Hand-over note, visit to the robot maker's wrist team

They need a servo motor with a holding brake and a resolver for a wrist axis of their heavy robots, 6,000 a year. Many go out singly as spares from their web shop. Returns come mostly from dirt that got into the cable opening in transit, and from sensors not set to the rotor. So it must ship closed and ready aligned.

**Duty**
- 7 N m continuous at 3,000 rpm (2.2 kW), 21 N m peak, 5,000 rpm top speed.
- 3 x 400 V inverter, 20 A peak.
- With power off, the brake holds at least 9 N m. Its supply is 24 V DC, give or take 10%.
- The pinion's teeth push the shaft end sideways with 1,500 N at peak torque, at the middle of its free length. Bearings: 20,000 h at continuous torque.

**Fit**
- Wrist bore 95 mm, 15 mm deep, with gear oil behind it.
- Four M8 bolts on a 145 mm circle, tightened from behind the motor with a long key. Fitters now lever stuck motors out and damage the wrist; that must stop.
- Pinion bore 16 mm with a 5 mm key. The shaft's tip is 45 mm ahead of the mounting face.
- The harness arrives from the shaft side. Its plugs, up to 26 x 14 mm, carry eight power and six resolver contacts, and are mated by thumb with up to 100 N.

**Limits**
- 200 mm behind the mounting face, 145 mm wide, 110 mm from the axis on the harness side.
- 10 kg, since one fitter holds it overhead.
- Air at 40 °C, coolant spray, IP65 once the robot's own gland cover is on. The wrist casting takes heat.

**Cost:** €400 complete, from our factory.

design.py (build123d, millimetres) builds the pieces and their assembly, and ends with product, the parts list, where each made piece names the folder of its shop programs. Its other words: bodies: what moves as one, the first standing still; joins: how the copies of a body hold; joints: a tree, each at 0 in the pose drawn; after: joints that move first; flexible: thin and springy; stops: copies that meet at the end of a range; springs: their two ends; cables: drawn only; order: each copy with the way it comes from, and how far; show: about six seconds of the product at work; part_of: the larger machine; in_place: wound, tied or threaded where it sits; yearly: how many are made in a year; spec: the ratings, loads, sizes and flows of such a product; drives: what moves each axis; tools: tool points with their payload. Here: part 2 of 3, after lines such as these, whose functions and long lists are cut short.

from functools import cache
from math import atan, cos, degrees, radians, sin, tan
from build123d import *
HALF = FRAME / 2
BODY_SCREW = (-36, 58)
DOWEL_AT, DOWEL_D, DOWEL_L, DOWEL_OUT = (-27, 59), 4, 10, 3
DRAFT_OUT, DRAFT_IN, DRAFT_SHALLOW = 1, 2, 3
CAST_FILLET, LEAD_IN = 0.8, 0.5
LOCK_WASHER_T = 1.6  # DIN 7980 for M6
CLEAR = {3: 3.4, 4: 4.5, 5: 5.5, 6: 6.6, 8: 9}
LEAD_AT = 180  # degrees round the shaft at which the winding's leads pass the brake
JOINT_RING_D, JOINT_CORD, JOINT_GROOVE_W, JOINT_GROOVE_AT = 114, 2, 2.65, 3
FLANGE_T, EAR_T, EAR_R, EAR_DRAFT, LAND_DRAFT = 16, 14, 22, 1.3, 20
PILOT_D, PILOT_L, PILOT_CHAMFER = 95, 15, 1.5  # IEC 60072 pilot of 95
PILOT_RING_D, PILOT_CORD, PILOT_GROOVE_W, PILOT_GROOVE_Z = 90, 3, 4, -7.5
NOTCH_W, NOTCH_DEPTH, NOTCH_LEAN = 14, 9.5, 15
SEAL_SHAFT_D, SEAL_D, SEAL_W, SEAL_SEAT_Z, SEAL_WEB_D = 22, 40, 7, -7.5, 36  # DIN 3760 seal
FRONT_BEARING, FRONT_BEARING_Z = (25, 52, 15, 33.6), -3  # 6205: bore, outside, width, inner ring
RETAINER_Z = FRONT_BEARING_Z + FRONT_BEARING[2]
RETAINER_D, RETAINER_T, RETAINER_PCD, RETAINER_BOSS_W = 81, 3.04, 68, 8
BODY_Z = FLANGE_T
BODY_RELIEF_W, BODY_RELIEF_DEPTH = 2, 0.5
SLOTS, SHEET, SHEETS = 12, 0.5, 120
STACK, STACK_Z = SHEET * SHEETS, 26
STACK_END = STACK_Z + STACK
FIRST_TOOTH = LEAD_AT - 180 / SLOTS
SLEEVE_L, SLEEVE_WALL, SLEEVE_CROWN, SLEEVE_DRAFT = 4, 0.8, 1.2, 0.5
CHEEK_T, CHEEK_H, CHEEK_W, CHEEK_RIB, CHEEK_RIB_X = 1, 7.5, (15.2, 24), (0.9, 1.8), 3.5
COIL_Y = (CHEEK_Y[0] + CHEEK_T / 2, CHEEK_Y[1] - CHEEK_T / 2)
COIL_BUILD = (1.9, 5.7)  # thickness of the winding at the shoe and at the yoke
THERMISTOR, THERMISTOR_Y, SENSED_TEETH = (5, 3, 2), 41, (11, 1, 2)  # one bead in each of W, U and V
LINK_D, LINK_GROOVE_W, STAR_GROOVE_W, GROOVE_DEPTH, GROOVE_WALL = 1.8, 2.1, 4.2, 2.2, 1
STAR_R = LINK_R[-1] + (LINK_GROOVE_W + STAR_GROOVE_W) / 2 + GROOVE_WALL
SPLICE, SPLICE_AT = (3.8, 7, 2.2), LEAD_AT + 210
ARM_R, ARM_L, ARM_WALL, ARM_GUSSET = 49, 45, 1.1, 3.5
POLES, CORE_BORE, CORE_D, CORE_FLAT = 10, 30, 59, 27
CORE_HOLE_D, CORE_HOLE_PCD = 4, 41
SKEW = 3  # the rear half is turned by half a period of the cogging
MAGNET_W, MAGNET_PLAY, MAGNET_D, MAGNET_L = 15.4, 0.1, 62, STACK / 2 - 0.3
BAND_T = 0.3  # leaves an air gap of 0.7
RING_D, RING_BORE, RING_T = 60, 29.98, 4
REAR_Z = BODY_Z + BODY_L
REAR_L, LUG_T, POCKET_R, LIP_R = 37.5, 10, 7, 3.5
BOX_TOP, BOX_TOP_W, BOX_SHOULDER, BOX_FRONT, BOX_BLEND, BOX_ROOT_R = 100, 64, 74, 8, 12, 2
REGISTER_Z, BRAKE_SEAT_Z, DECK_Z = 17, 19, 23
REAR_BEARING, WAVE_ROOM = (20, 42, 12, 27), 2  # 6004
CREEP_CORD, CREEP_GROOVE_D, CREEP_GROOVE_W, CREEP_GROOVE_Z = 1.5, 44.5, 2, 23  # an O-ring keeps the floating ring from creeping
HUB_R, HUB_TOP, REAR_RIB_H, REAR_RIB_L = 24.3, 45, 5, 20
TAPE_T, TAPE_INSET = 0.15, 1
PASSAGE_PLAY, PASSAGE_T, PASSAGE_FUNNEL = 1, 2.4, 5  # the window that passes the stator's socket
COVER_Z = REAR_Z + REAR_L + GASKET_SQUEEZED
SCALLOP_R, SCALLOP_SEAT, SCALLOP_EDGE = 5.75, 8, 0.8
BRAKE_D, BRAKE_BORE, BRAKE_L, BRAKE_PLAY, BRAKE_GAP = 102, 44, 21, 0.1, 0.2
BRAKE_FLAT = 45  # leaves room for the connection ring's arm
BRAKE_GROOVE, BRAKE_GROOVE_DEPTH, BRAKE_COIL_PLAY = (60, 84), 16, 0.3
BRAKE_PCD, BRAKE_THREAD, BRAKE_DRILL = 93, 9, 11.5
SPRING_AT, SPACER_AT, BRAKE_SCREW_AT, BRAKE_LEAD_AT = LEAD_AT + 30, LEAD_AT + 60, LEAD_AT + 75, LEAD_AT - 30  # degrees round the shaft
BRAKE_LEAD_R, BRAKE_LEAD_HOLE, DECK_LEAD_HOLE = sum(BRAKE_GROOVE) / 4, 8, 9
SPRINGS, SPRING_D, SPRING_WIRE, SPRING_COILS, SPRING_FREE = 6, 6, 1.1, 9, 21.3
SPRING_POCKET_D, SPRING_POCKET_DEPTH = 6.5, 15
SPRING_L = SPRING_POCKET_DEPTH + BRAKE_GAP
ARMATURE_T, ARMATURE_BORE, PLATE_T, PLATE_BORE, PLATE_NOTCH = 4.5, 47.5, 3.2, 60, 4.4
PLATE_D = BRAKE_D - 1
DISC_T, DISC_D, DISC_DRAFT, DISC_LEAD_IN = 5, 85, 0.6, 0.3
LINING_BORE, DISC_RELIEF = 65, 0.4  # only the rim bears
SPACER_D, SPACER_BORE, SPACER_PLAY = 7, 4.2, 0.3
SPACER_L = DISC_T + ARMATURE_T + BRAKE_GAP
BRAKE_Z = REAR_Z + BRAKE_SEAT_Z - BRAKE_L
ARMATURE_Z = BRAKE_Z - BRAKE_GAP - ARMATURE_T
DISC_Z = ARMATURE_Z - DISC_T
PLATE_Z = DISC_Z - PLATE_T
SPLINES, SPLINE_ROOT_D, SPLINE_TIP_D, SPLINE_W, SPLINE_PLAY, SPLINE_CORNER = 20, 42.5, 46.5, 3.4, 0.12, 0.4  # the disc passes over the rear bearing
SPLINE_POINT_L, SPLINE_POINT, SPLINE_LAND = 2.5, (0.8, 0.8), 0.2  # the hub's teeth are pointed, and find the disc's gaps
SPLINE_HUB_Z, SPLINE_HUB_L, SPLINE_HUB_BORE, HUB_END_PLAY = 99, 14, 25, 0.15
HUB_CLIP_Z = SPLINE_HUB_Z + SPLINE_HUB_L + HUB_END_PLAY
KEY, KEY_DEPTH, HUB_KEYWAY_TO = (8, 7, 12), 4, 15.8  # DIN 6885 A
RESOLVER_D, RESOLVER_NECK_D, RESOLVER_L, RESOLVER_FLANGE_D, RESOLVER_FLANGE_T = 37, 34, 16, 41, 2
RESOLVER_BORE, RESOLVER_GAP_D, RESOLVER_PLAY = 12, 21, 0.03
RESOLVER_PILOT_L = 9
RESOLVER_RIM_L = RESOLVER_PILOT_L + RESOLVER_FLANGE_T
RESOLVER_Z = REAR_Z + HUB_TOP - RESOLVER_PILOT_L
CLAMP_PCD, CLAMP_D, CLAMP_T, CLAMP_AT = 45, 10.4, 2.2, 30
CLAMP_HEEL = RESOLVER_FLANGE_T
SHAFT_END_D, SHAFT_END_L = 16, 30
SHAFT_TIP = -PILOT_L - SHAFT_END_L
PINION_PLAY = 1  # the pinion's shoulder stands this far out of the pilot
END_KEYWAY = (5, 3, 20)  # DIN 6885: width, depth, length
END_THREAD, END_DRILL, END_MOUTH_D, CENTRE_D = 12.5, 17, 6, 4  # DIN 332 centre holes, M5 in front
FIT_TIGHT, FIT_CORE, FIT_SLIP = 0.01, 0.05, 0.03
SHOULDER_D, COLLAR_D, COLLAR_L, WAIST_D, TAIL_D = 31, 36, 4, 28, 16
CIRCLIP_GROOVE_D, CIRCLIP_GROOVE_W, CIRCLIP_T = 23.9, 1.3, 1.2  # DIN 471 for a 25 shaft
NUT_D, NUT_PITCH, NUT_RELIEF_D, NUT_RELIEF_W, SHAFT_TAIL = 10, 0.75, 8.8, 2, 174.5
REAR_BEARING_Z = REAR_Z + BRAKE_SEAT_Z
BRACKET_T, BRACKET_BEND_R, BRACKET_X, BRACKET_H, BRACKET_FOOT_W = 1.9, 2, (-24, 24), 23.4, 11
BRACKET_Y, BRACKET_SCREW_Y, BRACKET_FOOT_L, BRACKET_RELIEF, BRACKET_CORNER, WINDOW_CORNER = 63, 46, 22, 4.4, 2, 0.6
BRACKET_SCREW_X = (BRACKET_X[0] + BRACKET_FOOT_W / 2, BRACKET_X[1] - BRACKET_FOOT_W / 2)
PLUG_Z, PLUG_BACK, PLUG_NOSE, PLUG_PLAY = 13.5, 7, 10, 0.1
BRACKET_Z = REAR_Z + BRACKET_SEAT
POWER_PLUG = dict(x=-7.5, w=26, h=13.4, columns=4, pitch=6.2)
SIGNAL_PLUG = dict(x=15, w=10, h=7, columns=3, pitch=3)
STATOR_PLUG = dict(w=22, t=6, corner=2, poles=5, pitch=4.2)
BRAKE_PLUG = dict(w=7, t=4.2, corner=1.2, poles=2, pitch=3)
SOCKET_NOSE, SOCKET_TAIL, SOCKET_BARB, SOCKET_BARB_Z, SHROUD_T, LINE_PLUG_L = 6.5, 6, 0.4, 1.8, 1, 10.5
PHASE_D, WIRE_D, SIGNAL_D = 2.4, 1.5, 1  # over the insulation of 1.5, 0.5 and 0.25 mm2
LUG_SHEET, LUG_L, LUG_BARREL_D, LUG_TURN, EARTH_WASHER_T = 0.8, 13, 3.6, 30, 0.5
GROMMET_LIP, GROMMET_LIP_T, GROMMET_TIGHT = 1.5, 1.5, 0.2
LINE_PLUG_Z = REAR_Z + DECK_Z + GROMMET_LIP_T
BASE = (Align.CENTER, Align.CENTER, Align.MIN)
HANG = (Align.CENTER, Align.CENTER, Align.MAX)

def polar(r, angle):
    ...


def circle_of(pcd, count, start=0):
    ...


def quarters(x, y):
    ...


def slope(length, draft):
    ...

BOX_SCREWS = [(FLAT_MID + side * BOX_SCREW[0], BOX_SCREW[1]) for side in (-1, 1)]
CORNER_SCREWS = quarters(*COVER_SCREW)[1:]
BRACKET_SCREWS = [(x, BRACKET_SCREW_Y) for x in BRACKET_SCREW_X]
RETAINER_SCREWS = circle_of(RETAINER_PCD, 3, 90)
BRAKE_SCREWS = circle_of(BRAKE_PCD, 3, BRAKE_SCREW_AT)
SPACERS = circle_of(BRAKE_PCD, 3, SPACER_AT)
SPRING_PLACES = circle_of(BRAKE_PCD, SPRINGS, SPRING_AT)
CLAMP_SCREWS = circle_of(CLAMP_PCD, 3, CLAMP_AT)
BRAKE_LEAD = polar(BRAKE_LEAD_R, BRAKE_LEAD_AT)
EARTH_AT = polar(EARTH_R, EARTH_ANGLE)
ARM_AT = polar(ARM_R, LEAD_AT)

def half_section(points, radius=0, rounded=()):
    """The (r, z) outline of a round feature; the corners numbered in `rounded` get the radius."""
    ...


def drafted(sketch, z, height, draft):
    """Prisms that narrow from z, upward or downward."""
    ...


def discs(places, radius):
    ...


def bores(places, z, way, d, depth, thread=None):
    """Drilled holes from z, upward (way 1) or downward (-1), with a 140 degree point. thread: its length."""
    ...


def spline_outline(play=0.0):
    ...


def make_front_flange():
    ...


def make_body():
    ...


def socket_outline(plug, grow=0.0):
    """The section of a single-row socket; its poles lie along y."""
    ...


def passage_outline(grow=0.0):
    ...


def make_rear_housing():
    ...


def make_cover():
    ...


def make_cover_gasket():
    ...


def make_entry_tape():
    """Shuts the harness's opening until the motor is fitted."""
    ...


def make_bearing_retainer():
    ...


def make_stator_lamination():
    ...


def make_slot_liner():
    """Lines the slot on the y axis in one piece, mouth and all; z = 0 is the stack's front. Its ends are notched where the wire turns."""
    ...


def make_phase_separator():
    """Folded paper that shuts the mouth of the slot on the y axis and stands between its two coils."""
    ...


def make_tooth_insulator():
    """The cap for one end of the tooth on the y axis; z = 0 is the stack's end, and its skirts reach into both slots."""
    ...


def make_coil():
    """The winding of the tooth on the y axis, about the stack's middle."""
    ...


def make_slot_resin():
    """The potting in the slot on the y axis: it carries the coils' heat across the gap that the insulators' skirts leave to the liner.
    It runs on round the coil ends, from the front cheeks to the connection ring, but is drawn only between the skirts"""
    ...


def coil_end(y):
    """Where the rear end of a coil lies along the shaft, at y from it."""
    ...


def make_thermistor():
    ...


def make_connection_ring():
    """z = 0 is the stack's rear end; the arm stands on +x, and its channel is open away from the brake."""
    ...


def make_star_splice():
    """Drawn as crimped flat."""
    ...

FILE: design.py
# ---------------------------------------------------------------- rotor

def shaft_steps():
    """(diameter, from, to) along the shaft; z = 0 is the mounting face."""
    core = STACK_Z - RING_T
    return {
        "end": (SHAFT_END_D, SHAFT_TIP, -PILOT_L - PINION_PLAY),
        "seal": (SEAL_SHAFT_D, -PILOT_L - PINION_PLAY, SEAL_SEAT_Z + 1),
        "front bearing": (FRONT_BEARING[0] + FIT_TIGHT, SEAL_SEAT_Z + 1, RETAINER_Z),
        "shoulder": (SHOULDER_D, RETAINER_Z, core - COLLAR_L),
        "collar": (COLLAR_D, core - COLLAR_L, core),
        "core": (CORE_BORE + FIT_CORE, core, STACK_END + RING_T + 1),
        "waist": (WAIST_D, STACK_END + RING_T + 1, SPLINE_HUB_Z),
        "hub": (SPLINE_HUB_BORE - FIT_SLIP, SPLINE_HUB_Z, REAR_BEARING_Z),
        "rear bearing": (REAR_BEARING[0] + FIT_TIGHT, REAR_BEARING_Z, REAR_BEARING_Z + REAR_BEARING[2] + 1),
        "tail": (TAIL_D, REAR_BEARING_Z + REAR_BEARING[2] + 1, RESOLVER_Z),
        "resolver": (RESOLVER_BORE - FIT_SLIP, RESOLVER_Z, RESOLVER_Z + RESOLVER_L - NUT_RELIEF_W - 0.5),
        "thread": (NUT_D, RESOLVER_Z + RESOLVER_L - NUT_RELIEF_W - 0.5, SHAFT_TAIL)}


def shaft_grooves():
    """(root diameter, from, width): two circlips and the thread's relief."""
    return [(CIRCLIP_GROOVE_D, FRONT_BEARING_Z - CIRCLIP_GROOVE_W, CIRCLIP_GROOVE_W),
            (CIRCLIP_GROOVE_D, HUB_CLIP_Z, CIRCLIP_GROOVE_W),
            (NUT_RELIEF_D, shaft_steps()["thread"][1], NUT_RELIEF_W)]


def shaft_outline():
    """(r, z) from the tip to the tail. Each step has a lead-in on the side from which its part comes."""
    outline = []
    for name, (d, a, b) in shaft_steps().items():
        lead = {"collar": 0, "shoulder": 0, "waist": 0, "core": 0.4, "seal": 1, "thread": 0.6}.get(name, LEAD_IN)
        if not lead:
            outline += [(d / 2, a), (d / 2, b)]
        elif b <= RETAINER_Z:
            outline += [(d / 2 - min(lead, LEAD_IN), a), (d / 2, a + lead), (d / 2, b)]
        else:
            outline += [(d / 2, a), (d / 2, b - lead), (d / 2 - lead, b)]
    return outline


def make_shaft():
    width, depth, length = END_KEYWAY
    with BuildPart() as shaft:
        revolve(half_section([(0, SHAFT_TIP), *shaft_outline(), (0, SHAFT_TAIL)]), Axis.Z)
        for d, z, w in shaft_grooves():
            revolve(half_section([(d / 2, z), (COLLAR_D, z), (COLLAR_D, z + w), (d / 2, z + w)]), Axis.Z, mode=Mode.SUBTRACT)
        with BuildSketch(Plane.XZ.offset(depth - SHAFT_END_D / 2)):
            with Locations((0, SHAFT_TIP)):
                SlotOverall(2 * length, width, rotation=90)
        extrude(amount=-depth, mode=Mode.SUBTRACT)
        with BuildSketch(Plane.XZ.offset(KEY_DEPTH - SPLINE_HUB_BORE / 2)):
            with Locations((0, SPLINE_HUB_Z + SPLINE_HUB_L / 2)):
                SlotOverall(KEY[2], KEY[0], rotation=90)
        extrude(amount=-KEY_DEPTH, mode=Mode.SUBTRACT)
        add(bores([(0, 0)], SHAFT_TIP, 1, 5, END_DRILL, END_THREAD), mode=Mode.SUBTRACT)
        with Locations((0, 0, SHAFT_TIP)):
            Cone(END_MOUTH_D / 2, 0, END_MOUTH_D / 2 / tan(radians(30)), align=BASE, mode=Mode.SUBTRACT)
        with Locations((0, 0, SHAFT_TAIL)):  # centre hole
            Cone(0, CENTRE_D / 2, CENTRE_D / 2 / tan(radians(30)), align=HANG, mode=Mode.SUBTRACT)
    return shaft.part


def make_rotor_lamination():
    with BuildPart() as sheet:
        with BuildSketch():
            Circle(CORE_D / 2)
            with PolarLocations(CORE_FLAT, POLES):
                Rectangle(5, MAGNET_W + MAGNET_PLAY, align=(Align.MIN, Align.CENTER), mode=Mode.SUBTRACT)
            with Locations(*circle_of(CORE_HOLE_PCD, POLES)):
                Circle(CORE_HOLE_D / 2, mode=Mode.SUBTRACT)
            Circle(CORE_BORE / 2, mode=Mode.SUBTRACT)
        extrude(amount=SHEET)
    return sheet.part


def make_magnet():
    with BuildPart() as magnet:
        with BuildSketch():
            Circle(MAGNET_D / 2)
            with Locations((CORE_FLAT, 0)):
                Rectangle(5, MAGNET_W, align=(Align.MIN, Align.CENTER), mode=Mode.INTERSECT)
        extrude(amount=MAGNET_L)
    return magnet.part


def tube(outside, bore, length, edge=0.0):
    """A plain ring on z = 0, with its edges broken."""
    with BuildPart() as ring:
        Cylinder(outside / 2, length, align=BASE)
        Cylinder(bore / 2, length, align=BASE, mode=Mode.SUBTRACT)
        if edge:
            chamfer(ring.edges().filter_by(GeomType.CIRCLE), edge)
    return ring.part


def make_magnet_band():
    return tube(MAGNET_D + 2 * BAND_T, MAGNET_D, STACK)


def make_balance_ring():
    return tube(RING_D, RING_BORE, RING_T, LEAD_IN)


# ---------------------------------------------------------------- brake

def beyond_flat():
    with BuildSketch() as sketch:
        with PolarLocations(BRAKE_FLAT, 1, LEAD_AT):
            Rectangle(BRAKE_D, BRAKE_D, align=(Align.MIN, Align.CENTER))
    return sketch.sketch


def make_brake_magnet():
    """z = 0 is the pole face."""
    with BuildPart() as magnet:
        add(tube(BRAKE_D - BRAKE_PLAY, BRAKE_BORE, BRAKE_L, LEAD_IN))
        add(tube(BRAKE_GROOVE[1], BRAKE_GROOVE[0], BRAKE_GROOVE_DEPTH), mode=Mode.SUBTRACT)
        extrude(beyond_flat(), BRAKE_L, dir=(0, 0, 1), mode=Mode.SUBTRACT)
        with Locations(*SPRING_PLACES):
            Cylinder(SPRING_POCKET_D / 2, SPRING_POCKET_DEPTH, align=BASE, mode=Mode.SUBTRACT)
        add(bores(SPACERS, 0, 1, 4, BRAKE_DRILL, BRAKE_THREAD), mode=Mode.SUBTRACT)
        add(bores(BRAKE_SCREWS, BRAKE_L, -1, 5, BRAKE_DRILL, BRAKE_THREAD), mode=Mode.SUBTRACT)
        with Locations(BRAKE_LEAD):
            Hole(BRAKE_LEAD_HOLE / 2)
    return magnet.part


def make_brake_coil():
    return tube(BRAKE_GROOVE[1] - 0.1, BRAKE_GROOVE[0] + 0.1, BRAKE_GROOVE_DEPTH - 1, BRAKE_COIL_PLAY)


def plate_rim():
    with BuildSketch() as rim:
        Circle(PLATE_D / 2)
        add(beyond_flat(), mode=Mode.SUBTRACT)
    return rim.sketch


def notched_plate(thickness, bore, notch):
    with BuildPart() as plate:
        with BuildSketch():
            add(plate_rim())
            Circle(bore / 2, mode=Mode.SUBTRACT)
            with PolarLocations(BRAKE_PCD / 2 + 5, 3, SPACER_AT):
                SlotCenterToCenter(10, notch, mode=Mode.SUBTRACT)
        extrude(amount=thickness)
    return plate.part


def make_brake_armature():
    return notched_plate(ARMATURE_T, ARMATURE_BORE, SPACER_D + SPACER_PLAY)


def make_brake_plate():
    return notched_plate(PLATE_T, PLATE_BORE, PLATE_NOTCH)


def make_brake_spacer():
    return tube(SPACER_D, SPACER_BORE, SPACER_L)


def make_brake_spring():  # drawn as the tube that its coils fill
    return tube(SPRING_D, SPRING_D - 2 * SPRING_WIRE, SPRING_L)


def make_friction_disc(stock=0.0):
    """stock: what the mould leaves on each face. The splines have their lead-in toward the motor."""
    play = SPLINE_PLAY + slope(DISC_T - 2 * DISC_RELIEF, DISC_DRAFT)
    with BuildPart() as disc:
        add(drafted(discs([(0, 0)], DISC_D / 2 + slope(stock, DRAFT_OUT)), -stock, DISC_T + 2 * stock, DRAFT_OUT))
        for z, way in ((0, 1), (DISC_T, -1)):
            revolve(half_section([(0, z - way), (LINING_BORE / 2 + 1, z - way), (LINING_BORE / 2 - DISC_RELIEF, z + way * DISC_RELIEF), (0, z + way * DISC_RELIEF)]),
                    Axis.Z, mode=Mode.SUBTRACT)
        add(drafted(spline_outline(play), DISC_RELIEF, DISC_T, DISC_DRAFT), mode=Mode.SUBTRACT)
        web = disc.faces().filter_by(Plane.XY).filter_by_position(Axis.Z, DISC_RELIEF - 0.01, DISC_RELIEF + 0.01)[0]
        chamfer(web.inner_wires()[0].edges(), DISC_LEAD_IN)
    return disc.part


def make_brake_hub(bore=SPLINE_HUB_BORE):
    root, height, full = SPLINE_ROOT_D / 2, (SPLINE_TIP_D - SPLINE_ROOT_D) / 2, SPLINE_HUB_L - SPLINE_POINT_L
    with BuildPart() as point:
        for z, out, width in ((full, height - 2 * SPLINE_LAND, SPLINE_W - 3 * SPLINE_LAND), (SPLINE_HUB_L, *SPLINE_POINT)):
            with BuildSketch(Plane.XY.offset(z)), Locations((0, root - 1.5)):
                Rectangle(width, out + 1.5, align=(Align.CENTER, Align.MIN))
        loft()
    with BuildPart() as hub:
        extrude(spline_outline(), full, dir=(0, 0, 1))
        revolve(half_section([(0, full), (root - SPLINE_LAND, full), (root - SPLINE_LAND - LEAD_IN, SPLINE_HUB_L), (0, SPLINE_HUB_L)]), Axis.Z)
        with PolarLocations(0, SPLINES):
            add(point.part)
        with BuildSketch():
            Circle(bore / 2)
            Rectangle(KEY[0] + FIT_SLIP, HUB_KEYWAY_TO, align=(Align.CENTER, Align.MIN))
        extrude(amount=SPLINE_HUB_L, mode=Mode.SUBTRACT)
        bore_r = SPLINE_HUB_BORE / 2
        revolve(half_section([(0, 0), (bore_r + 0.8, 0), (bore_r + SPLINE_LAND, LEAD_IN), (0, LEAD_IN)]), Axis.Z, mode=Mode.SUBTRACT)
    return hub.part


# ---------------------------------------------------------------- resolver and connections

def make_resolver_stator():
    r, flange, neck, gap = RESOLVER_D / 2, RESOLVER_FLANGE_D / 2, RESOLVER_NECK_D / 2, RESOLVER_GAP_D / 2
    with BuildPart() as stator:
        revolve(half_section([(gap, 0), (r - LEAD_IN, 0), (r, LEAD_IN), (r, RESOLVER_PILOT_L), (flange, RESOLVER_PILOT_L),
                              (flange, RESOLVER_RIM_L), (neck, RESOLVER_RIM_L), (neck, RESOLVER_L), (gap, RESOLVER_L)]), Axis.Z)
    return stator.part


def make_resolver_rotor():
    return tube(RESOLVER_GAP_D - 0.6, RESOLVER_BORE, RESOLVER_L, LEAD_IN)


def make_resolver_clamp():
    """Its heel, toward +x, stands on the housing; its toe presses the resolver's flange."""
    with BuildPart() as clamp:
        Cylinder(CLAMP_D / 2, CLAMP_HEEL + CLAMP_T, align=BASE)
        with Locations((CLEAR[3] / 2 + 0.5, 0)):
            Box(CLAMP_D, CLAMP_D, CLAMP_HEEL, align=(Align.MAX, Align.CENTER, Align.MIN), mode=Mode.SUBTRACT)
        Hole(CLEAR[3] / 2)
    return clamp.part


def make_plug_bracket():
    """z = 0 is the underside of its feet, y = 0 the panel's face toward them."""
    (x0, x1), r, t = BRACKET_X, BRACKET_BEND_R, BRACKET_T
    with BuildPart() as bracket:
        with BuildSketch(Plane.YZ.offset(x0)) as angle:
            Polygon((-BRACKET_FOOT_L, 0), (t, 0), (t, BRACKET_H), (0, BRACKET_H), (0, t), (-BRACKET_FOOT_L, t), align=None)
            fillet(angle.vertices().sort_by_distance((0, t, 0))[0], r)
            fillet(angle.vertices().sort_by_distance((t, 0, 0))[0], r + t)
        extrude(amount=x1 - x0)
        with Locations(((x0 + x1) / 2, 0, BRACKET_RELIEF)):
            Box(x1 - x0 - 2 * BRACKET_FOOT_W, 3 * BRACKET_FOOT_L, 10, align=HANG, mode=Mode.SUBTRACT)
        fillet(bracket.edges().filter_by(Axis.Z).group_by(Axis.Y)[0], BRACKET_CORNER)
        fillet(bracket.edges().filter_by(Axis.Y).group_by(Axis.Z)[-1], BRACKET_CORNER)
        for plug in (POWER_PLUG, SIGNAL_PLUG):
            with BuildSketch(Plane.XZ):
                with Locations((plug["x"], PLUG_Z)):
                    RectangleRounded(plug["w"] + 2 * PLUG_PLAY, plug["h"] + 2 * PLUG_PLAY, WINDOW_CORNER)
            extrude(amount=-t, mode=Mode.SUBTRACT)
        with Locations(*[(x, BRACKET_SCREW_Y - BRACKET_Y) for x in BRACKET_SCREW_X]):
            Hole(CLEAR[3] / 2)
    return bracket.part


def panel_plug(w, h, columns, pitch, **_):
    """A two-row plug that snaps into its window; it mates from +z, and z = 0 is the panel's far face."""
    with BuildPart() as plug:
        with BuildSketch(Plane.XY.offset(-PLUG_BACK)):
            RectangleRounded(w, h, WINDOW_CORNER)
        extrude(amount=PLUG_BACK + PLUG_NOSE)
        with BuildSketch(Plane.XY.offset(BRACKET_T)):
            RectangleRounded(w + 2, h + 2, 1)
        extrude(amount=1.2)
        with BuildSketch(Plane.XZ):  # barbs
            Polygon((-w / 2 - 0.6, -0.05), (-w / 2, -3.5), (w / 2, -3.5), (w / 2 + 0.6, -0.05), align=None)
        extrude(amount=h / 4, both=True)
        with BuildSketch(Plane.YZ):  # catch for the harness plug's latch, toward the cover
            Polygon((h / 2, 5), (h / 2 + 1.2, 5), (h / 2, 9), align=None)
        extrude(amount=1.7, both=True)
        with BuildSketch(Plane.XY.offset(PLUG_NOSE)):  # keyed cavities, square and round in turn
            for k, place in enumerate(GridLocations(pitch, pitch, columns, 2).locations):
                with Locations(place):
                    RectangleRounded(0.84 * pitch, 0.84 * pitch, pitch / 5 if (k + k // 2) % 2 else 0.2)
            with GridLocations(pitch, pitch, columns, 2):
                Rectangle(pitch / 5, pitch / 5, mode=Mode.SUBTRACT)
        extrude(amount=2 - PLUG_NOSE, mode=Mode.SUBTRACT)
    return plug.part


def make_power_plug():
    return panel_plug(**POWER_PLUG)


def make_signal_plug():
    return panel_plug(**SIGNAL_PLUG)


def key_groove(plug, play=0.0):
    """Off the middle of one side, so that the plug goes on one way only."""
    with BuildSketch() as sketch:
        with Locations((plug["t"] / 2, plug["pitch"] / 2)):
            Rectangle(1.4 - 2 * play, 1 - 2 * play)
    return sketch.sketch


def line_socket(plug, length, tail=0):
    """A single-row socket; z = 0 is where its plug's shroud ends. It reaches `length` forward, and `tail` further into the arm's channel."""
    w, t = plug["w"], plug["t"]
    with BuildPart() as socket:
        extrude(Pos(0, 0, -length) * socket_outline(plug), length + SOCKET_NOSE)
        chamfer(socket.edges().group_by(Axis.Z)[-1], LEAD_IN)
        extrude(key_groove(plug), SOCKET_NOSE, mode=Mode.SUBTRACT)
        with BuildSketch(Plane.YZ):  # barbs
            Polygon((-w / 2 - SOCKET_BARB, SOCKET_BARB_Z), (w / 2 + SOCKET_BARB, SOCKET_BARB_Z), (w / 2, 2 * SOCKET_BARB_Z), (-w / 2, 2 * SOCKET_BARB_Z), align=None)
        extrude(amount=t / 2 - plug["corner"] - PLUG_PLAY, both=True)
        with BuildSketch(Plane.XY.offset(SOCKET_NOSE)), GridLocations(0, plug["pitch"], 1, plug["poles"]):
            Circle(plug["pitch"] / 4)
        extrude(amount=-SOCKET_NOSE, mode=Mode.SUBTRACT)
        if tail:
            with Locations((ARM_WALL / 2, 0, -length)):
                Box(t - ARM_WALL, w - 2 * ARM_WALL, tail, align=HANG)
    return socket.part


def line_plug(plug):
    """Its shroud goes over the socket, and latches at both narrow ends; z = 0 is the shroud's mouth."""
    latch = plug["t"] - 2 * plug["corner"]
    with BuildPart() as part:
        extrude(socket_outline(plug, PLUG_PLAY + SHROUD_T), LINE_PLUG_L)
        with BuildSketch():
            add(socket_outline(plug, PLUG_PLAY))
            add(key_groove(plug, PLUG_PLAY), mode=Mode.SUBTRACT)
            with GridLocations(latch + 2, 0, 2, 1):  # slits that free the latches
                Rectangle(0.4, 2 * plug["w"])
        extrude(amount=SOCKET_NOSE, mode=Mode.SUBTRACT)
        with Locations((0, 0, SOCKET_BARB_Z - 0.05)):
            Box(latch, 2 * plug["w"], SOCKET_BARB_Z + 0.3, align=BASE, mode=Mode.SUBTRACT)
    return part.part


def make_stator_socket():
    return line_socket(STATOR_PLUG, LINE_PLUG_Z - STACK_END - ARM_L, SOCKET_TAIL)


def make_brake_socket():
    return line_socket(BRAKE_PLUG, LINE_PLUG_Z - BRAKE_Z - BRAKE_GROOVE_DEPTH)


def make_stator_plug():
    return line_plug(STATOR_PLUG)


def make_brake_plug():
    return line_plug(BRAKE_PLUG)


@cache
def make_lead_grommet():
    """A tapered collar that steadies the stator's socket in the deck; the plug holds it down. z = 0 is the underside of its lip."""
    with BuildPart() as grommet:
        extrude(passage_outline(GROMMET_LIP), GROMMET_LIP_T)
        add(drafted(passage_outline(GROMMET_TIGHT), 0, -PASSAGE_T, DRAFT_SHALLOW))
        extrude(socket_outline(STATOR_PLUG), PASSAGE_T, both=True, mode=Mode.SUBTRACT)
    return grommet.part


def make_earth_lug():
    with BuildPart() as lug:
        with BuildSketch():
            Circle(4.75)
            Rectangle(4, 9, align=(Align.CENTER, Align.MIN))
            Circle(2.65, mode=Mode.SUBTRACT)
        extrude(amount=LUG_SHEET)
        with BuildSketch(Plane.XZ.offset(-LUG_L)):
            with Locations((0, LUG_BARREL_D / 2 - 0.1)):
                Circle(LUG_BARREL_D / 2)
        extrude(amount=LUG_L - 7)
    return lug.part


# ---------------------------------------------------------------- standard parts

def screw(d, length, head):
    """head: "cap" (ISO 4762), "button" (ISO 7380) or "pan" (ISO 7045)."""
    across, high, key = {("cap", 6): (10, 6, 5), ("cap", 5): (8.5, 5, 4), ("button", 5): (9.5, 2.75, 3), ("button", 4): (7.6, 2.2, 2.5),
                         ("pan", 3): (5.6, 2.4, 0), ("pan", 5): (9.5, 3.7, 0)}[head, d]
    with BuildPart() as part:
        Cylinder(d / 2, length, align=HANG)
        chamfer(part.edges().sort_by(Axis.Z)[0], min(0.12 * d, 0.6))
        with BuildSketch(Plane.XZ):
            with BuildLine():
                if head == "cap":
                    Polyline((0, 0), (across / 2, 0), (across / 2, 0.9 * high), (0.45 * across, high), (0, high), close=True)
                else:
                    rim, top = (0.15, 0.25) if head == "button" else (0.4, 0.28)
                    Polyline((top * across, high), (0, high), (0, 0), (across / 2, 0), (across / 2, rim * high))
                    RadiusArc((across / 2, rim * high), (top * across, high), -0.5 * across)
            make_face()
        revolve(axis=Axis.Z)
        with BuildSketch(Plane.XY.offset(high)):
            if key:
                RegularPolygon(key / 2, 6, major_radius=False)
            else:
                with PolarLocations(0, 2, 0, 180):
                    Rectangle(0.5 * across, 0.13 * across)
        extrude(amount=-0.55 * high, mode=Mode.SUBTRACT)
    return part.part


def make_nut():  # ISO 4035
    with BuildPart() as nut:
        with BuildSketch():
            RegularPolygon(8, 6, major_radius=False)
        extrude(amount=5)
        revolve(half_section([(NUT_D / 2, 0), (8, 0), (9.3, 1), (9.3, 4), (8, 5), (NUT_D / 2, 5)]), Axis.Z, mode=Mode.INTERSECT)
    return nut.part


def make_lock_washer():  # DIN 7980 for M6
    with BuildPart() as washer:
        add(tube(9.9, 6.1, LOCK_WASHER_T))
        Box(10, 0.4, LOCK_WASHER_T, align=(Align.MIN, Align.CENTER, Align.MIN), mode=Mode.SUBTRACT)
    return washer.part


def parallel_pin(d, length):  # ISO 2338
    with BuildPart() as part:
        Cylinder(d / 2, length, align=BASE)
        chamfer(part.edges().filter_by(GeomType.CIRCLE), d / 10)
    return part.part


def make_key():
    with BuildPart() as key:
        with BuildSketch(Plane.XZ):
            SlotOverall(KEY[2], KEY[0], rotation=90)
        extrude(amount=-KEY[1])
        chamfer(key.faces().filter_by(Plane.XZ).edges(), 0.3)
    return key.part


def make_circlip():  # DIN 471, 25 x 1.2
    with BuildPart() as clip:
        with BuildSketch():
            with Locations((0, 0.7)):
                Circle(14.3)
            with Locations((0, -13.6)):
                RectangleRounded(10, 5, 1.5)
            Circle(CIRCLIP_GROOVE_D / 2, mode=Mode.SUBTRACT)
            Rectangle(2, 20, align=(Align.CENTER, Align.MAX), mode=Mode.SUBTRACT)
            with Locations((-3, -13.9), (3, -13.9)):
                Circle(1, mode=Mode.SUBTRACT)
        extrude(amount=CIRCLIP_T)
    return clip.part


def o_ring(bore, cord):
    with BuildPart() as ring:
        Torus((bore + cord) / 2, cord / 2)
    return ring.part


def bearing_rings(bore, outside, width, split):
    """Inner ring with its raceway; balls and both seals are drawn as part of the outer ring"""
    a, b, c, edge, ball = bore / 2, split / 2, outside / 2, 0.6, 0.15 * (outside - bore)
    land, pitch = c - 0.17 * (outside - bore) + 1, (a + c) / 2
    with BuildPart() as inner:
        revolve(half_section([(a, edge), (a + edge, 0), (b, 0), (b, width), (a + edge, width), (a, width - edge)]), Axis.Z)
        with Locations((0, 0, width / 2)):
            Torus(pitch, ball + 0.02, mode=Mode.SUBTRACT)
    with BuildPart() as outer:
        revolve(half_section([(b + 0.05, 0.3), (land, 0.3), (land, 0), (c - edge, 0), (c, edge), (c, width - edge), (c - edge, width),
                              (land, width), (land, width - 0.3), (b + 0.05, width - 0.3)]), Axis.Z)
        with Locations((0, 0, width / 2)):
            Torus(pitch, ball)
    return inner.part, outer.part


def make_shaft_seal():
    """DIN 3760 A; its open side and lip face the gearbox oil, toward -z."""
    a, b, w = SEAL_SHAFT_D / 2, SEAL_D / 2 + 0.1, SEAL_W
    with BuildPart() as seal:
        revolve(half_section([(b, -w), (b, -0.8), (b - 0.7, 0), (a + 0.6, 0), (a + 0.6, -3.5), (a - 0.25, -5), (a + 0.8, -6), (a + 3, -6),
                              (a + 3, -4), (a + 2, -3.3), (a + 2, -1.8), (b - 1.8, -1.8), (b - 1.8, -w)]), Axis.Z)
    return seal.part


def make_wave_washer():
    """Four waves and a gap, 3 high when free; drawn only 0.2 higher than the room that it is pressed into"""
    sheet, inner, outer, waves, steps, gap = 0.46, 17.9, 21.35, 4, 24, 12
    rise = WAVE_ROOM + 0.2 - sheet
    with BuildPart() as washer:
        for half in (0, 1):
            for k in range(steps + 1):
                angle = gap / 2 + (180 - gap / 2) * (half + k / steps)
                with BuildSketch(Plane.XZ.rotated((0, 0, angle))):
                    with Locations((inner, rise * (1 - cos(radians(waves * angle))) / 2 - 0.1)):
                        Rectangle(outer - inner, sheet, align=(Align.MIN, Align.MIN))
            loft()
    return washer.part


# ---------------------------------------------------------------- places in the product: it lies on its bottom flat, shaft toward -x

MOTOR = Location(Plane((0, 0, HALF), x_dir=(0, 1, 0), z_dir=(1, 0, 0)))
FRONT, REAR, UP = [-1, 0, 0], [1, 0, 0], [0, 0, 1]
TEETH = [FIRST_TOOTH + 360 * k / SLOTS for k in range(SLOTS)]
SLOT_ANGLES = [a + 180 / SLOTS for a in TEETH]
GASKET_FACE = REAR_Z + REAR_L
MAGNET_PLACES = [(STACK_Z + (row + 0.5) * STACK / 2 - MAGNET_L / 2, 360 * k / POLES + row * SKEW) for row in (0, 1) for k in range(POLES)]


def at(z, xy=(0, 0), turn=0, flip=False):
    return MOTOR * Pos(*xy, z) * Rot(0, 0, turn) * Rot(0, 180 * flip, 0)


def plug_place(plug):
    return MOTOR * Pos(plug["x"], BRACKET_Y, BRACKET_Z + PLUG_Z) * Rot(-90, 0, 0) * Rot(0, 0, 180)


def spot(x, y, z):
    return [z, x, y + HALF]


def way(x, y, z):
    return list(Vector(z, x, y).normalized())


if __name__ == "__main__":
    stator_sheet, rotor_sheet, insulator, coil, magnet = make_stator_lamination(), make_rotor_lamination(), make_tooth_insulator(), make_coil(), make_magnet()
    liner, separator, resin, thermistor = make_slot_liner(), make_phase_separator(), make_slot_resin(), make_thermistor()
    balance_ring, spring, spacer, clamp = make_balance_ring(), make_brake_spring(), make_brake_spacer(), make_resolver_clamp()
    front_inner, front_outer = bearing_rings(*FRONT_BEARING)
    rear_inner, rear_outer = bearing_rings(*REAR_BEARING)
    joint_ring, circlip, dowel, lock_washer = o_ring(JOINT_RING_D, JOINT_CORD), make_circlip(), parallel_pin(DOWEL_D, DOWEL_L), make_lock_washer()
    front_screw, rear_screw, cover_screw = screw(6, 20, "cap"), screw(6, 22, "cap"), screw(5, 16, "button")
    retainer_screw, plate_screw, brake_screw, small_screw = screw(4, 10, "button"), screw(4, 20, "button"), screw(5, 10, "cap"), screw(3, 10, "pan")
    bracket_screw, box_screw = screw(3, 6, "pan"), screw(5, 25, "button")
    coil_tilt = degrees(atan((COIL_BUILD[1] - COIL_BUILD[0]) / (COIL_Y[1] - COIL_Y[0])))
    assembly = Compound(children=[
        at(BODY_Z) * make_body(),  # Body-1
        at(0) * make_front_flange(),  # Front flange-1
        at(REAR_Z) * make_rear_housing(),  # Rear housing-1
        at(GASKET_FACE) * make_cover_gasket(),  # Cover gasket-1
        at(COVER_Z) * make_cover(),  # Cover-1
        at(REAR_Z + BOX_FRONT - TAPE_T) * make_entry_tape(),  # Entry tape-1
        at(PILOT_GROOVE_Z) * o_ring(PILOT_RING_D, PILOT_CORD),  # Pilot O-ring-1
        *[at(z) * joint_ring for z in (FLANGE_T + JOINT_GROOVE_AT, REAR_Z - JOINT_GROOVE_AT)],  # Joint O-ring
        *[at(z, DOWEL_AT) * dowel for z in (BODY_Z - DOWEL_OUT, REAR_Z + DOWEL_OUT - DOWEL_L)],  # Dowel
        *[at(NOTCH_DEPTH - LOCK_WASHER_T, xy) * lock_washer for xy in quarters(*BODY_SCREW)],  # Lock washer
        *[at(NOTCH_DEPTH - LOCK_WASHER_T, xy, flip=True) * front_screw for xy in quarters(*BODY_SCREW)],  # Front screw
        *[at(REAR_Z + LUG_T, xy) * rear_screw for xy in quarters(*BODY_SCREW)],  # Rear screw
        *[at(COVER_Z + SCALLOP_SEAT, xy) * cover_screw for xy in CORNER_SCREWS],  # Cover screw
        *[at(COVER_Z + SCALLOP_SEAT, xy) * box_screw for xy in BOX_SCREWS],  # Box screw
        at(SEAL_SEAT_Z) * make_shaft_seal(),  # Shaft seal-1
        at(FRONT_BEARING_Z) * front_outer,  # Front bearing outer-1
        at(FRONT_BEARING_Z) * front_inner,  # Front bearing inner-1
        at(RETAINER_Z) * make_bearing_retainer(),  # Bearing retainer-1
        *[at(RETAINER_Z + RETAINER_T, xy) * retainer_screw for xy in RETAINER_SCREWS],  # Retainer screw
        *[at(STACK_Z + k * SHEET) * stator_sheet for k in range(SHEETS)],  # Stator lamination
        *[at(STACK_Z, turn=a - 90) * liner for a in SLOT_ANGLES],  # Slot liner
        *[at(STACK_Z, turn=a - 90, flip=True) * insulator for a in TEETH],  # Tooth insulator
        *[at(STACK_END, turn=a - 90) * insulator for a in TEETH],  # Tooth insulator
        *[at(STACK_Z + STACK / 2, turn=a - 90) * coil for a in TEETH],  # Coil
        *[at(STACK_Z, turn=a - 90) * separator for a in SLOT_ANGLES],  # Phase separator
        *[at(STACK_Z + SLEEVE_L, turn=a - 90) * resin for a in SLOT_ANGLES],  # Slot resin
        *[at(coil_end(THERMISTOR_Y), polar(THERMISTOR_Y, TEETH[k]), TEETH[k] - 90) * Rot(coil_tilt, 0, 0) * thermistor for k in SENSED_TEETH],  # Thermistor
        at(STACK_END, turn=LEAD_AT) * make_connection_ring(),  # Connection ring-1
        at(STACK_END + CHEEK_H + GROOVE_DEPTH, polar(STAR_R, SPLICE_AT), SPLICE_AT) * make_star_splice(),  # Star splice-1
        at(LINE_PLUG_Z, ARM_AT, LEAD_AT) * make_stator_socket(),  # Stator socket-1
        at(LINE_PLUG_Z, ARM_AT, LEAD_AT) * make_stator_plug(),  # Stator plug-1
        at(0) * make_shaft(),  # Shaft-1
        *[at(z) * balance_ring for z in (STACK_Z - RING_T, STACK_END)],  # Balance ring
        *[at(STACK_Z + k * SHEET, turn=SKEW * (k >= SHEETS / 2)) * rotor_sheet for k in range(SHEETS)],  # Rotor lamination
        *[at(z, turn=a) * magnet for z, a in MAGNET_PLACES],  # Magnet
        at(STACK_Z) * make_magnet_band(),  # Magnet band-1
        *[at(z) * circlip for z in (FRONT_BEARING_Z - CIRCLIP_T, HUB_CLIP_Z)],  # Circlip
        at(SPLINE_HUB_Z + SPLINE_HUB_L / 2, (0, SPLINE_HUB_BORE / 2 - KEY_DEPTH)) * make_key(),  # Hub key-1
        at(SPLINE_HUB_Z) * make_brake_hub(),  # Brake hub-1
        at(DISC_Z) * make_friction_disc(),  # Friction disc-1
        at(PLATE_Z) * make_brake_plate(),  # Brake plate-1
        at(ARMATURE_Z) * make_brake_armature(),  # Brake armature-1
        at(BRAKE_Z) * make_brake_magnet(),  # Brake magnet-1
        at(BRAKE_Z + 1) * make_brake_coil(),  # Brake coil-1
        at(LINE_PLUG_Z, BRAKE_LEAD, BRAKE_LEAD_AT) * make_brake_socket(),  # Brake socket-1

        at(LINE_PLUG_Z, BRAKE_LEAD, BRAKE_LEAD_AT) * make_brake_plug(),  # Brake plug-1
        *[at(BRAKE_Z - BRAKE_GAP, xy) * spring for xy in SPRING_PLACES],  # Brake spring
        *[at(DISC_Z, xy) * spacer for xy in SPACERS],  # Brake spacer
        *[at(PLATE_Z, xy, flip=True) * plate_screw for xy in SPACERS],  # Plate screw
        *[at(REAR_Z + DECK_Z, xy) * brake_screw for xy in BRAKE_SCREWS],  # Brake screw
        at(REAR_BEARING_Z) * rear_outer,  # Rear bearing outer-1
        at(REAR_BEARING_Z) * rear_inner,  # Rear bearing inner-1
        at(REAR_BEARING_Z + REAR_BEARING[2]) * make_wave_washer(),  # Wave washer-1
        at(REAR_Z + CREEP_GROOVE_Z) * o_ring(REAR_BEARING[1], CREEP_CORD),  # Bearing O-ring-1
        at(RESOLVER_Z) * make_resolver_stator(),  # Resolver stator-1
        at(RESOLVER_Z) * make_resolver_rotor(),  # Resolver rotor-1
        at(RESOLVER_Z + RESOLVER_L) * make_nut(),  # Resolver nut-1
        *[at(REAR_Z + HUB_TOP, xy, CLAMP_AT + 120 * k) * clamp for k, xy in enumerate(CLAMP_SCREWS)],  # Resolver clamp
        *[at(REAR_Z + HUB_TOP + CLAMP_HEEL + CLAMP_T, xy) * small_screw for xy in CLAMP_SCREWS],  # Clamp screw
        at(REAR_Z + DECK_Z, ARM_AT) * make_lead_grommet(),  # Lead grommet-1
        at(BRACKET_Z, (0, BRACKET_Y)) * make_plug_bracket(),  # Plug bracket-1
        *[at(BRACKET_Z + BRACKET_T, xy) * bracket_screw for xy in BRACKET_SCREWS],  # Bracket screw
        plug_place(POWER_PLUG) * make_power_plug(),  # Power plug-1
        plug_place(SIGNAL_PLUG) * make_signal_plug(),  # Signal plug-1
        at(GASKET_FACE, EARTH_AT, LUG_TURN) * make_earth_lug(),  # Earth lug-1
        at(GASKET_FACE + LUG_SHEET, EARTH_AT) * tube(10, 5.3, EARTH_WASHER_T),  # Earth washer-1
        at(GASKET_FACE + LUG_SHEET + EARTH_WASHER_T, EARTH_AT) * screw(5, 8, "pan"),  # Earth screw-1
    ])


# ---------------------------------------------------------------- leads

AFT, OUT = (0, 0, 1), (0, 1, 0)
LINK_Z, PAIR_Y, TERMINAL_X, RAMP = STACK_END + CHEEK_H + GROOVE_DEPTH / 2, 37.5, 3, 16  # a link climbs into its groove over RAMP


def lead(d, colour, *points):
    """points: (place, direction) in the motor's coordinates."""
    return {"d": d, "finish": colour + " plastic", "through": [["stator", spot(*p), way(*v)] for p, v in points]}


def around(r, angle, z, sense=1, rise=0.0):
    """A point of a wire that runs round the shaft, anticlockwise for sense 1."""
    return (*polar(r, angle), z), (*polar(sense, angle + 90), rise)


def quarter_bend(start, heading, toward, r):
    p, a, b = Vector(start), Vector(heading).normalized(), Vector(toward)
    return [(tuple(p + r * (a * sin(t) + b * (1 - cos(t)))), tuple(a * cos(t) + b * sin(t))) for t in map(radians, (0, 45, 90))]


def terminal(tooth, r, side, sense, rise):
    """A wire's end on the rear of a coil, on its anticlockwise side for side 1."""
    angle = degrees(atan(TERMINAL_X / r))
    return around(r, TEETH[tooth] + side * angle, coil_end(r * cos(radians(angle))), sense, rise)


def in_groove(r, start, end):
    count = int(abs(end - start) // 30) + 1
    return [around(r, start + (end - start) * k / count, LINK_Z, 1 if end > start else -1) for k in range(count + 1)]


def pair_link(first):
    """The two coils of a pair are wound without a break."""
    return lead(LINK_D, "white", terminal(first, PAIR_Y, 1, 1, 0.4), terminal(first + 1, PAIR_Y, -1, 1, -0.4))


def link(first, second, r, colour):
    """From one pair to the opposite one, in a groove of its own."""
    ramp = degrees((RAMP + TERMINAL_X) / r)
    return lead(LINK_D, colour, terminal(first, r, 1, 1, 0.5), *in_groove(r, TEETH[first] + ramp, TEETH[second] - ramp), terminal(second, r, -1, 1, -0.5))


def star_link(tooth, beside, sense):
    """From a phase's last coil to the splice; it climbs along the groove's inner wall."""
    r = STAR_R - (STAR_GROOVE_W - LINK_GROOVE_W) / 2
    start, end = TEETH[tooth] + sense * degrees(RAMP / r), SPLICE_AT - sense * degrees(SPLICE[1] / 2 / r)
    run = [around(r, start, LINK_Z, sense), *in_groove(STAR_R + beside, start, end)[1:]] if sense * (end - start) > 0 else [around(r, end, LINK_Z, sense)]
    return lead(LINK_D, "white", terminal(tooth, r, -sense, sense, 0.3), *run)


def in_arm(r, across, z, direction=AFT):
    """A point at the connection ring's arm, `across` anticlockwise from its middle."""
    return tuple(Vector(r, across, z).rotate(Axis.Z, LEAD_AT)), tuple(Vector(direction).rotate(Axis.Z, LEAD_AT))


def stator_pole(k, z=STACK_END + ARM_L - SOCKET_TAIL):
    """k counts from -2 to 2: PTC, W, U, V, PTC."""
    return in_arm(ARM_R + ARM_WALL / 2, k * STATOR_PLUG["pitch"], z)


def into_arm(k, r, z, bend):
    """Under the ring's back to the arm's foot, and up its channel to pole k."""
    across, side = k * STATOR_PLUG["pitch"], 1 if k > 0 else -1
    return [*quarter_bend(*in_arm(r, across + side * bend, z, (0.1, -side, 0)), AFT, bend), stator_pole(k)]


def phase_end(tooth, k, colour):
    return lead(LINK_D, colour, terminal(tooth, 45.5, -k, -k, 0.4), around(47, LEAD_AT + 30 * k, LINK_Z, -k), *into_arm(k, ARM_R + 1, LINK_Z, 6.5))


def bead(tooth, side, sense, out=0.0):
    """An end of a thermistor, on its anticlockwise side for side 1."""
    y = THERMISTOR_Y + out
    angle = degrees(atan(THERMISTOR[0] / 2 / y))
    return around(y / cos(radians(angle)), TEETH[tooth] + side * angle, coil_end(y) + THERMISTOR[2] / 2, sense)


def bead_end(tooth, side):
    level = LINK_Z - 0.4
    return lead(SIGNAL_D, "blue", bead(tooth, -side, -side, 0.7), around(44, LEAD_AT + 28 * side, level - 0.7, -side, 0.15), *into_arm(2 * side, ARM_R - 1.5, level, 3.8))


def pin(plug, number):
    """Where a lead enters its plug; the row nearer the housing counts first, from +x."""
    row, column = divmod(number - 1, plug["columns"])
    return plug["x"] - (column - (plug["columns"] - 1) / 2) * plug["pitch"], BRACKET_Y - PLUG_BACK, BRACKET_Z + PLUG_Z + (row - 0.5) * plug["pitch"]


def plug_lead(d, colour, start, bend, heading, number):
    """From the back of a line plug, round a bend toward heading, to the power plug."""
    return lead(d, colour, *quarter_bend((*start[:2], LINE_PLUG_Z + LINE_PLUG_L), AFT, (*polar(1, heading), 0), bend), (pin(POWER_PLUG, number), OUT))


def stator_lead(d, colour, k, *route):
    return plug_lead(d, colour, in_arm(ARM_R, k * STATOR_PLUG["pitch"], 0)[0], *route)


def brake_lead(side, *route):
    return plug_lead(WIRE_D, "yellow", tuple(Vector(BRAKE_LEAD_R, side * BRAKE_PLUG["pitch"] / 2).rotate(Axis.Z, BRAKE_LEAD_AT)), *route)


def earth_lead():
    heading, z = polar(1, 90 + LUG_TURN), GASKET_FACE + LUG_BARREL_D / 2
    return lead(PHASE_D, "green", ((EARTH_AT[0] + LUG_L * heading[0], EARTH_AT[1] + LUG_L * heading[1], z), (*heading, 0)),
                around(HUB_R + 8, 180, z, -1), around(HUB_R + 6.5, 140, z, -1), (pin(POWER_PLUG, 1), OUT))


def resolver_lead(colour, number):
    row, column = divmod(number - 1, 3)
    x = 7 - 1.5 * column
    start = (x, ((RESOLVER_NECK_D / 2) ** 2 - x * x) ** 0.5, RESOLVER_Z + RESOLVER_RIM_L + 1.5 + 2 * row)
    return lead(SIGNAL_D, colour, (start, OUT), (pin(SIGNAL_PLUG, number), OUT))


# ---------------------------------------------------------------- product

def copies(name, count, first=1):
    return [f"{name}-{k}" for k in range(first, first + count)]


def put(names, side, travel):
    return {"put": [names] if isinstance(names, str) else names, "from": side, "travel": travel}


def made(folder, material, finish, **more):
    return {"folder": folder, "material": material, "finish": finish, **more}


def locked(name, count, into):
    """Threads with a removable thread locker."""
    return [[copy, into, "glue"] for copy in copies(name, count)]


STATOR_SHEETS, ROTOR_SHEETS = copies("Stator lamination", SHEETS), copies("Rotor lamination", SHEETS)
INSULATORS, COILS, MAGNETS = copies("Tooth insulator", 2 * SLOTS), copies("Coil", SLOTS), copies("Magnet", 2 * POLES)
LINERS, SEPARATORS, THERMISTORS = copies("Slot liner", SLOTS), copies("Phase separator", SLOTS), copies("Thermistor", len(SENSED_TEETH))
POTTING = copies("Slot resin", SLOTS)
STATOR_CONNECTOR = "of a keyed single-row connector, 5 poles, 4.2 mm pitch, 600 V 13 A, 25 A peak, 130 C, crimp contacts for 0.2 to 1.5 mm2"
BRAKE_CONNECTOR = "of a keyed single-row connector, 2 poles, 3 mm pitch, 250 V 5 A, 130 C, contacts for 0.1 to 0.5 mm2"
CAST = "#a9a9a6 aluminium"
RESOLVER = "frameless brushless resolver size 15 with flange, one speed, 7 V 10 kHz, ratio 0.5, 10 arcmin"

product = {
    "name": "Robot axis servo motor",
    "yearly": 6000,
    "part_of": "industrial robot",
    "pieces": {
        "Body": made("body", "aluminium 6063-T6", "aluminium"),
        "Front flange": made("front_flange", "aluminium A380", CAST),
        "Rear housing": made("rear_housing", "aluminium A380", CAST),
        "Cover": made("cover", "aluminium A380", CAST),
        "Cover gasket": made("cover_gasket", "rubber FKM", "black rubber"),
        "Bearing retainer": made("bearing_retainer", "structural steel S355", "zinc steel"),
        "Stator lamination": made("stator_lamination", "electrical steel M400-50A", "steel"),
        "Tooth insulator": made("tooth_insulator", "PPS-GF40", "brown plastic"),
        "Connection ring": made("connection_ring", "PPS-GF40", "brown plastic"),
        "Shaft": made("shaft", "alloy steel 42CrMo4", "steel"),
        "Rotor lamination": made("rotor_lamination", "electrical steel M400-50A", "steel"),
        "Balance ring": made("balance_ring", "brass C360", "brass"),
        "Brake hub": made("brake_hub", "sintered steel", "steel"),
        "Friction disc": made("friction_disc", "bakelite", "brown plastic"),
        "Brake plate": made("brake_plate", "mild steel S235", "steel"),
        "Brake armature": made("brake_armature", "mild steel S235", "steel"),
        "Brake magnet": made("brake_magnet", "mild steel S235", "zinc steel"),
        "Brake spring": made("brake_spring", "spring steel", "steel"),
        "Brake spacer": made("brake_spacer", "cold-heading steel C10C", "steel"),
        "Lead grommet": made("lead_grommet", "rubber FKM", "black rubber"),
        "Plug bracket": made("plug_bracket", "structural steel S355", "zinc steel"),
        "Coil": {"bought": "enamelled copper magnet wire 0.95 mm class H, winding of 40 turns, 400 V 6 A", "material": "copper", "finish": "copper", "grams": 43},  # the wire is bought and wound here; drawn as one block
        # Both papers come from the roll; the inserting machine cuts and creases them
        "Slot liner": {"bought": "aramid insulating paper 0.25 mm class H, roll 66 wide", "material": "aramid paper", "finish": "#e6dcc0 plastic", "grams": 0.9},
        "Phase separator": {"bought": "aramid insulating paper 0.25 mm class H, roll 34 wide", "material": "aramid paper", "finish": "#e6dcc0 plastic", "grams": 0.6},
        "Slot resin": {"bought": "mineral-filled epoxy potting resin, class H, 0.6 W/mK", "material": "epoxy resin", "finish": "black plastic", "grams": 8},
        "Star splice": {"bought": "parallel crimp splice DIN 46341 A 2.5, 400 V 25 A", "material": "copper", "finish": "tin", "grams": 0.5},
        # At 20 A the reverse field at a magnet's edge is 500 kA/m; at 140 C this grade's knee lies above 600
        "Magnet": {"bought": "neodymium magnet segment N40UH 15.4 x 4 x 29.7", "material": "NdFeB", "finish": "nickel", "grams": 12.6},
        "Magnet band": {"bought": "glass-fibre banding tape with epoxy, 0.3 mm", "material": "glass fibre", "finish": "#c9c08a plastic", "grams": 6},
        "Thermistor": {"bought": "bead of a triple PTC thermistor 145 C, DIN 44082", "material": "ceramic", "finish": "blue plastic", "grams": 0.3},
        "Brake coil": {"bought": "potted magnet wire coil, 840 turns of 0.4 mm, 24 V 22 W", "material": "copper", "finish": "copper", "grams": 230},
        "Resolver stator": {"bought": RESOLVER, "material": "steel", "finish": "steel", "grams": 68},
        "Resolver rotor": {"bought": RESOLVER, "material": "steel", "finish": "copper", "grams": 22},
        "Resolver clamp": {"bought": "synchro clamp for M3", "material": "stainless steel 304", "finish": "steel", "grams": 1.6},
        "Power plug": {"bought": "keyed panel connector, 8 poles, 6.2 mm pitch, 600 V 20 A, 130 C, crimp contacts for 0.3 to 3.5 mm2", "material": "PA6-GF30 V0", "finish": "white plastic", "grams": 9},
        "Signal plug": {"bought": "keyed panel connector, 6 poles, 3 mm pitch, 250 V 5 A, 130 C", "material": "PA6-GF30 V0", "finish": "black plastic", "grams": 2},
        "Stator socket": {"bought": "socket " + STATOR_CONNECTOR, "material": "PA6-GF30 V0", "finish": "white plastic", "grams": 4},
        "Stator plug": {"bought": "plug " + STATOR_CONNECTOR, "material": "PA6-GF30 V0", "finish": "white plastic", "grams": 2.5},
        "Brake socket": {"bought": "socket " + BRAKE_CONNECTOR, "material": "PA6-GF30 V0", "finish": "black plastic", "grams": 0.7},
        "Brake plug": {"bought": "plug " + BRAKE_CONNECTOR, "material": "PA6-GF30 V0", "finish": "black plastic", "grams": 0.6},
        "Earth lug": {"bought": "crimp ring terminal M5 for 1.5 mm2, DIN 46234", "material": "copper", "finish": "tin", "grams": 1},
        "Front bearing outer": {"bought": "BEARING 6205", "grams": 90},  # both bearings are the sealed 2RS kind with C3 play, with seals and lifetime grease for 140 C
        "Front bearing inner": {"bought": "BEARING 6205", "grams": 38},
        "Rear bearing outer": {"bought": "BEARING 6004", "grams": 48},
        "Rear bearing inner": {"bought": "BEARING 6004", "grams": 21},
        "Wave washer": {"bought": "bearing preload wave spring with a gap, 42.7 across, 4 waves, 3.4 x 0.46, free 3 mm, 115 N at 2 mm", "material": "spring steel", "finish": "blackened steel", "grams": 1.5, "flexible": True},
        "Shaft seal": {"bought": "radial shaft lip seal DIN 3760 A 22x40x7 FKM", "material": "rubber FKM", "finish": "brown rubber", "grams": 11},
        "Pilot O-ring": {"bought": "ORING 90x3", "material": "rubber FKM", "finish": "black rubber"},
        "Joint O-ring": {"bought": "ORING 114x2", "material": "rubber FKM", "finish": "black rubber"},
        "Bearing O-ring": {"bought": "ORING 42x1.5", "material": "rubber FKM", "finish": "black rubber"},
        "Entry tape": {"bought": "self-adhesive masking tape 38 mm", "material": "paper", "finish": "#bfbb9f plastic", "grams": 0.3},
        "Circlip": {"bought": "circlip DIN 471 25x1.2", "material": "spring steel", "finish": "blackened steel", "grams": 1.9, "flexible": True},
        "Hub key": {"bought": "parallel key DIN 6885 A 8x7x12", "material": "steel C45", "finish": "steel", "grams": 4.5},
        "Dowel": {"bought": "ISO2338 4x10"},
        "Earth washer": {"bought": "DIN137 M5"},
        "Lock washer": {"bought": "spring lock washer DIN 7980 M6", "material": "spring steel", "finish": "blackened steel", "grams": 0.6},
        "Front screw": {"bought": "ISO4762 M6x20", "finish": "blackened steel"},
        "Rear screw": {"bought": "ISO4762 M6x22", "finish": "blackened steel"},
        "Cover screw": {"bought": "ISO7380 M5x16", "finish": "blackened steel"},
        "Box screw": {"bought": "ISO7380 M5x25", "finish": "blackened steel"},
        "Retainer screw": {"bought": "ISO7380 M4x10"},
        "Plate screw": {"bought": "ISO7380 M4x20"},
        "Brake screw": {"bought": "ISO4762 M5x10"},
        "Clamp screw": {"bought": "ISO7045 M3x10"},
        "Bracket screw": {"bought": "ISO7045 M3x6"},
        "Earth screw": {"bought": "ISO7045 M5x8"},
        "Resolver nut": {"bought": "ISO4035 M10x0.75"},
    },
    "bodies": {
        "stator": ["Body-1"],
        "rotor": ["Shaft-1", *copies("Balance ring", 2), *ROTOR_SHEETS, *MAGNETS, "Magnet band-1", *copies("Circlip", 2), "Hub key-1", "Brake hub-1",
                  "Friction disc-1", "Front bearing inner-1", "Rear bearing inner-1", "Resolver rotor-1", "Resolver nut-1"],
        "armature": ["Brake armature-1"],
    },
    "joins": [
        *[[a, b, "glue"] for stack in (STATOR_SHEETS, ROTOR_SHEETS) for a, b in zip(stack, stack[1:])],  # bonding varnish
        *[[sheet, "Body-1", "press"] for sheet in STATOR_SHEETS[round(BODY_RELIEF_W / SHEET):]],  # a shrink fit
        *[[sheet, "Shaft-1", "press"] for sheet in ROTOR_SHEETS],
        *[[half, STATOR_SHEETS[-(k // SLOTS)], "glue"] for k, half in enumerate(INSULATORS)],  # potting resin
        *[[liner_, STATOR_SHEETS[SHEETS // 2], "glue"] for liner_ in LINERS],
        *[[paper, liner_, "glue"] for paper, liner_ in zip(SEPARATORS, LINERS)],
        *[[fill, liner_, "glue"] for fill, liner_ in zip(POTTING, LINERS)],
        *[[name, COILS[k], "glue"] for name, k in zip(THERMISTORS, SENSED_TEETH)],
        ["Connection ring-1", STATOR_SHEETS[-1], "glue"],
        ["Star splice-1", "Connection ring-1", "glue"],
        *[[COILS[k % SLOTS], half, "glue"] for k, half in enumerate(INSULATORS)],
        *[[name, ROTOR_SHEETS[SHEETS // 4 + k // POLES * SHEETS // 2], "glue"] for k, name in enumerate(MAGNETS)],
        *[["Magnet band-1", name, "glue"] for name in MAGNETS],
        *[[ring, "Shaft-1", "press"] for ring in copies("Balance ring", 2)],
        *[[clip, "Shaft-1", "snap"] for clip in copies("Circlip", 2)],
        *[[pin_, "Body-1", "press"] for pin_ in copies("Dowel", 2)],  # m6 pins in holes reamed 0.01 under, both drawn at 4
        ["Stator socket-1", "Connection ring-1", "glue"],  # epoxy
        ["Brake hub-1", "Shaft-1", "glue"],  # retaining compound against fretting; the key carries the torque
        ["Brake socket-1", "Brake coil-1", "glue"],  # potted with the coil
        *locked("Resolver nut", 1, "Shaft-1"),
        *locked("Retainer screw", 3, "Front flange-1"),
        *locked("Rear screw", 4, "Body-1"),
        *locked("Plate screw", 3, "Brake magnet-1"),
        *locked("Brake screw", 3, "Brake magnet-1"),
        *locked("Clamp screw", 3, "Rear housing-1"),
        *locked("Bracket screw", 2, "Rear housing-1"),
        *locked("Cover screw", 3, "Rear housing-1"),
        *locked("Box screw", 2, "Rear housing-1"),
        ["Front bearing outer-1", "Front flange-1", "press"],
        ["Front bearing inner-1", "Shaft-1", "press"],
        ["Rear bearing inner-1", "Shaft-1", "press"],
        ["Shaft seal-1", "Front flange-1", "press"],
        ["Brake coil-1", "Brake magnet-1", "glue"],
        ["Entry tape-1", "Rear housing-1", "glue"],
        ["Lead grommet-1", "Rear housing-1", "press"],
        ["Power plug-1", "Plug bracket-1", "snap"],
        ["Signal plug-1", "Plug bracket-1", "snap"],
        ["Stator plug-1", "Stator socket-1", "snap"],
        ["Brake plug-1", "Brake socket-1", "snap"],
        ["Wave washer-1", "Rear housing-1", "snap"],
    ],
    "joints": [
        {"name": "shaft", "type": "hinge", "on": "stator", "moves": "rotor", "at": spot(0, 0, RETAINER_Z), "axis": REAR, "after": {"brake": BRAKE_GAP}},
        {"name": "brake", "type": "slide", "on": "stator", "moves": "armature", "at": spot(0, 0, ARMATURE_Z), "axis": REAR, "range": [0, BRAKE_GAP]},
    ],
    "stops": [
        {"joint": "brake", "at": 0, "between": ["Brake armature-1", "Friction disc-1"]},
        {"joint": "brake", "at": BRAKE_GAP, "between": ["Brake armature-1", "Brake magnet-1"]},
    ],
    "springs": [{"copy": f"Brake spring-{k + 1}", "from": ["stator", spot(*xy, BRAKE_Z + SPRING_POCKET_DEPTH)], "to": ["armature", spot(*xy, BRAKE_Z - BRAKE_GAP)]}
                for k, xy in enumerate(SPRING_PLACES)],
    # With hot magnets 1.17 N m an ampere: 7 N m at 6 A, 21 N m at 20 A. Rated 3,000 rpm; 5,000 rpm at 7 N m takes 390 V.
    "drives": [
        {"joint": "shaft", "by": ["Stator lamination-30", "Magnet-1"], "rated": 7, "peak": 21, "speed": 30000, "brake": True},
    ],
    "tools": [{"on": "Shaft-1", "at": spot(0, 0, SHAFT_TIP + SHAFT_END_L / 2), "payload_kg": 0.3}],  # the robot's pinion, by estimate
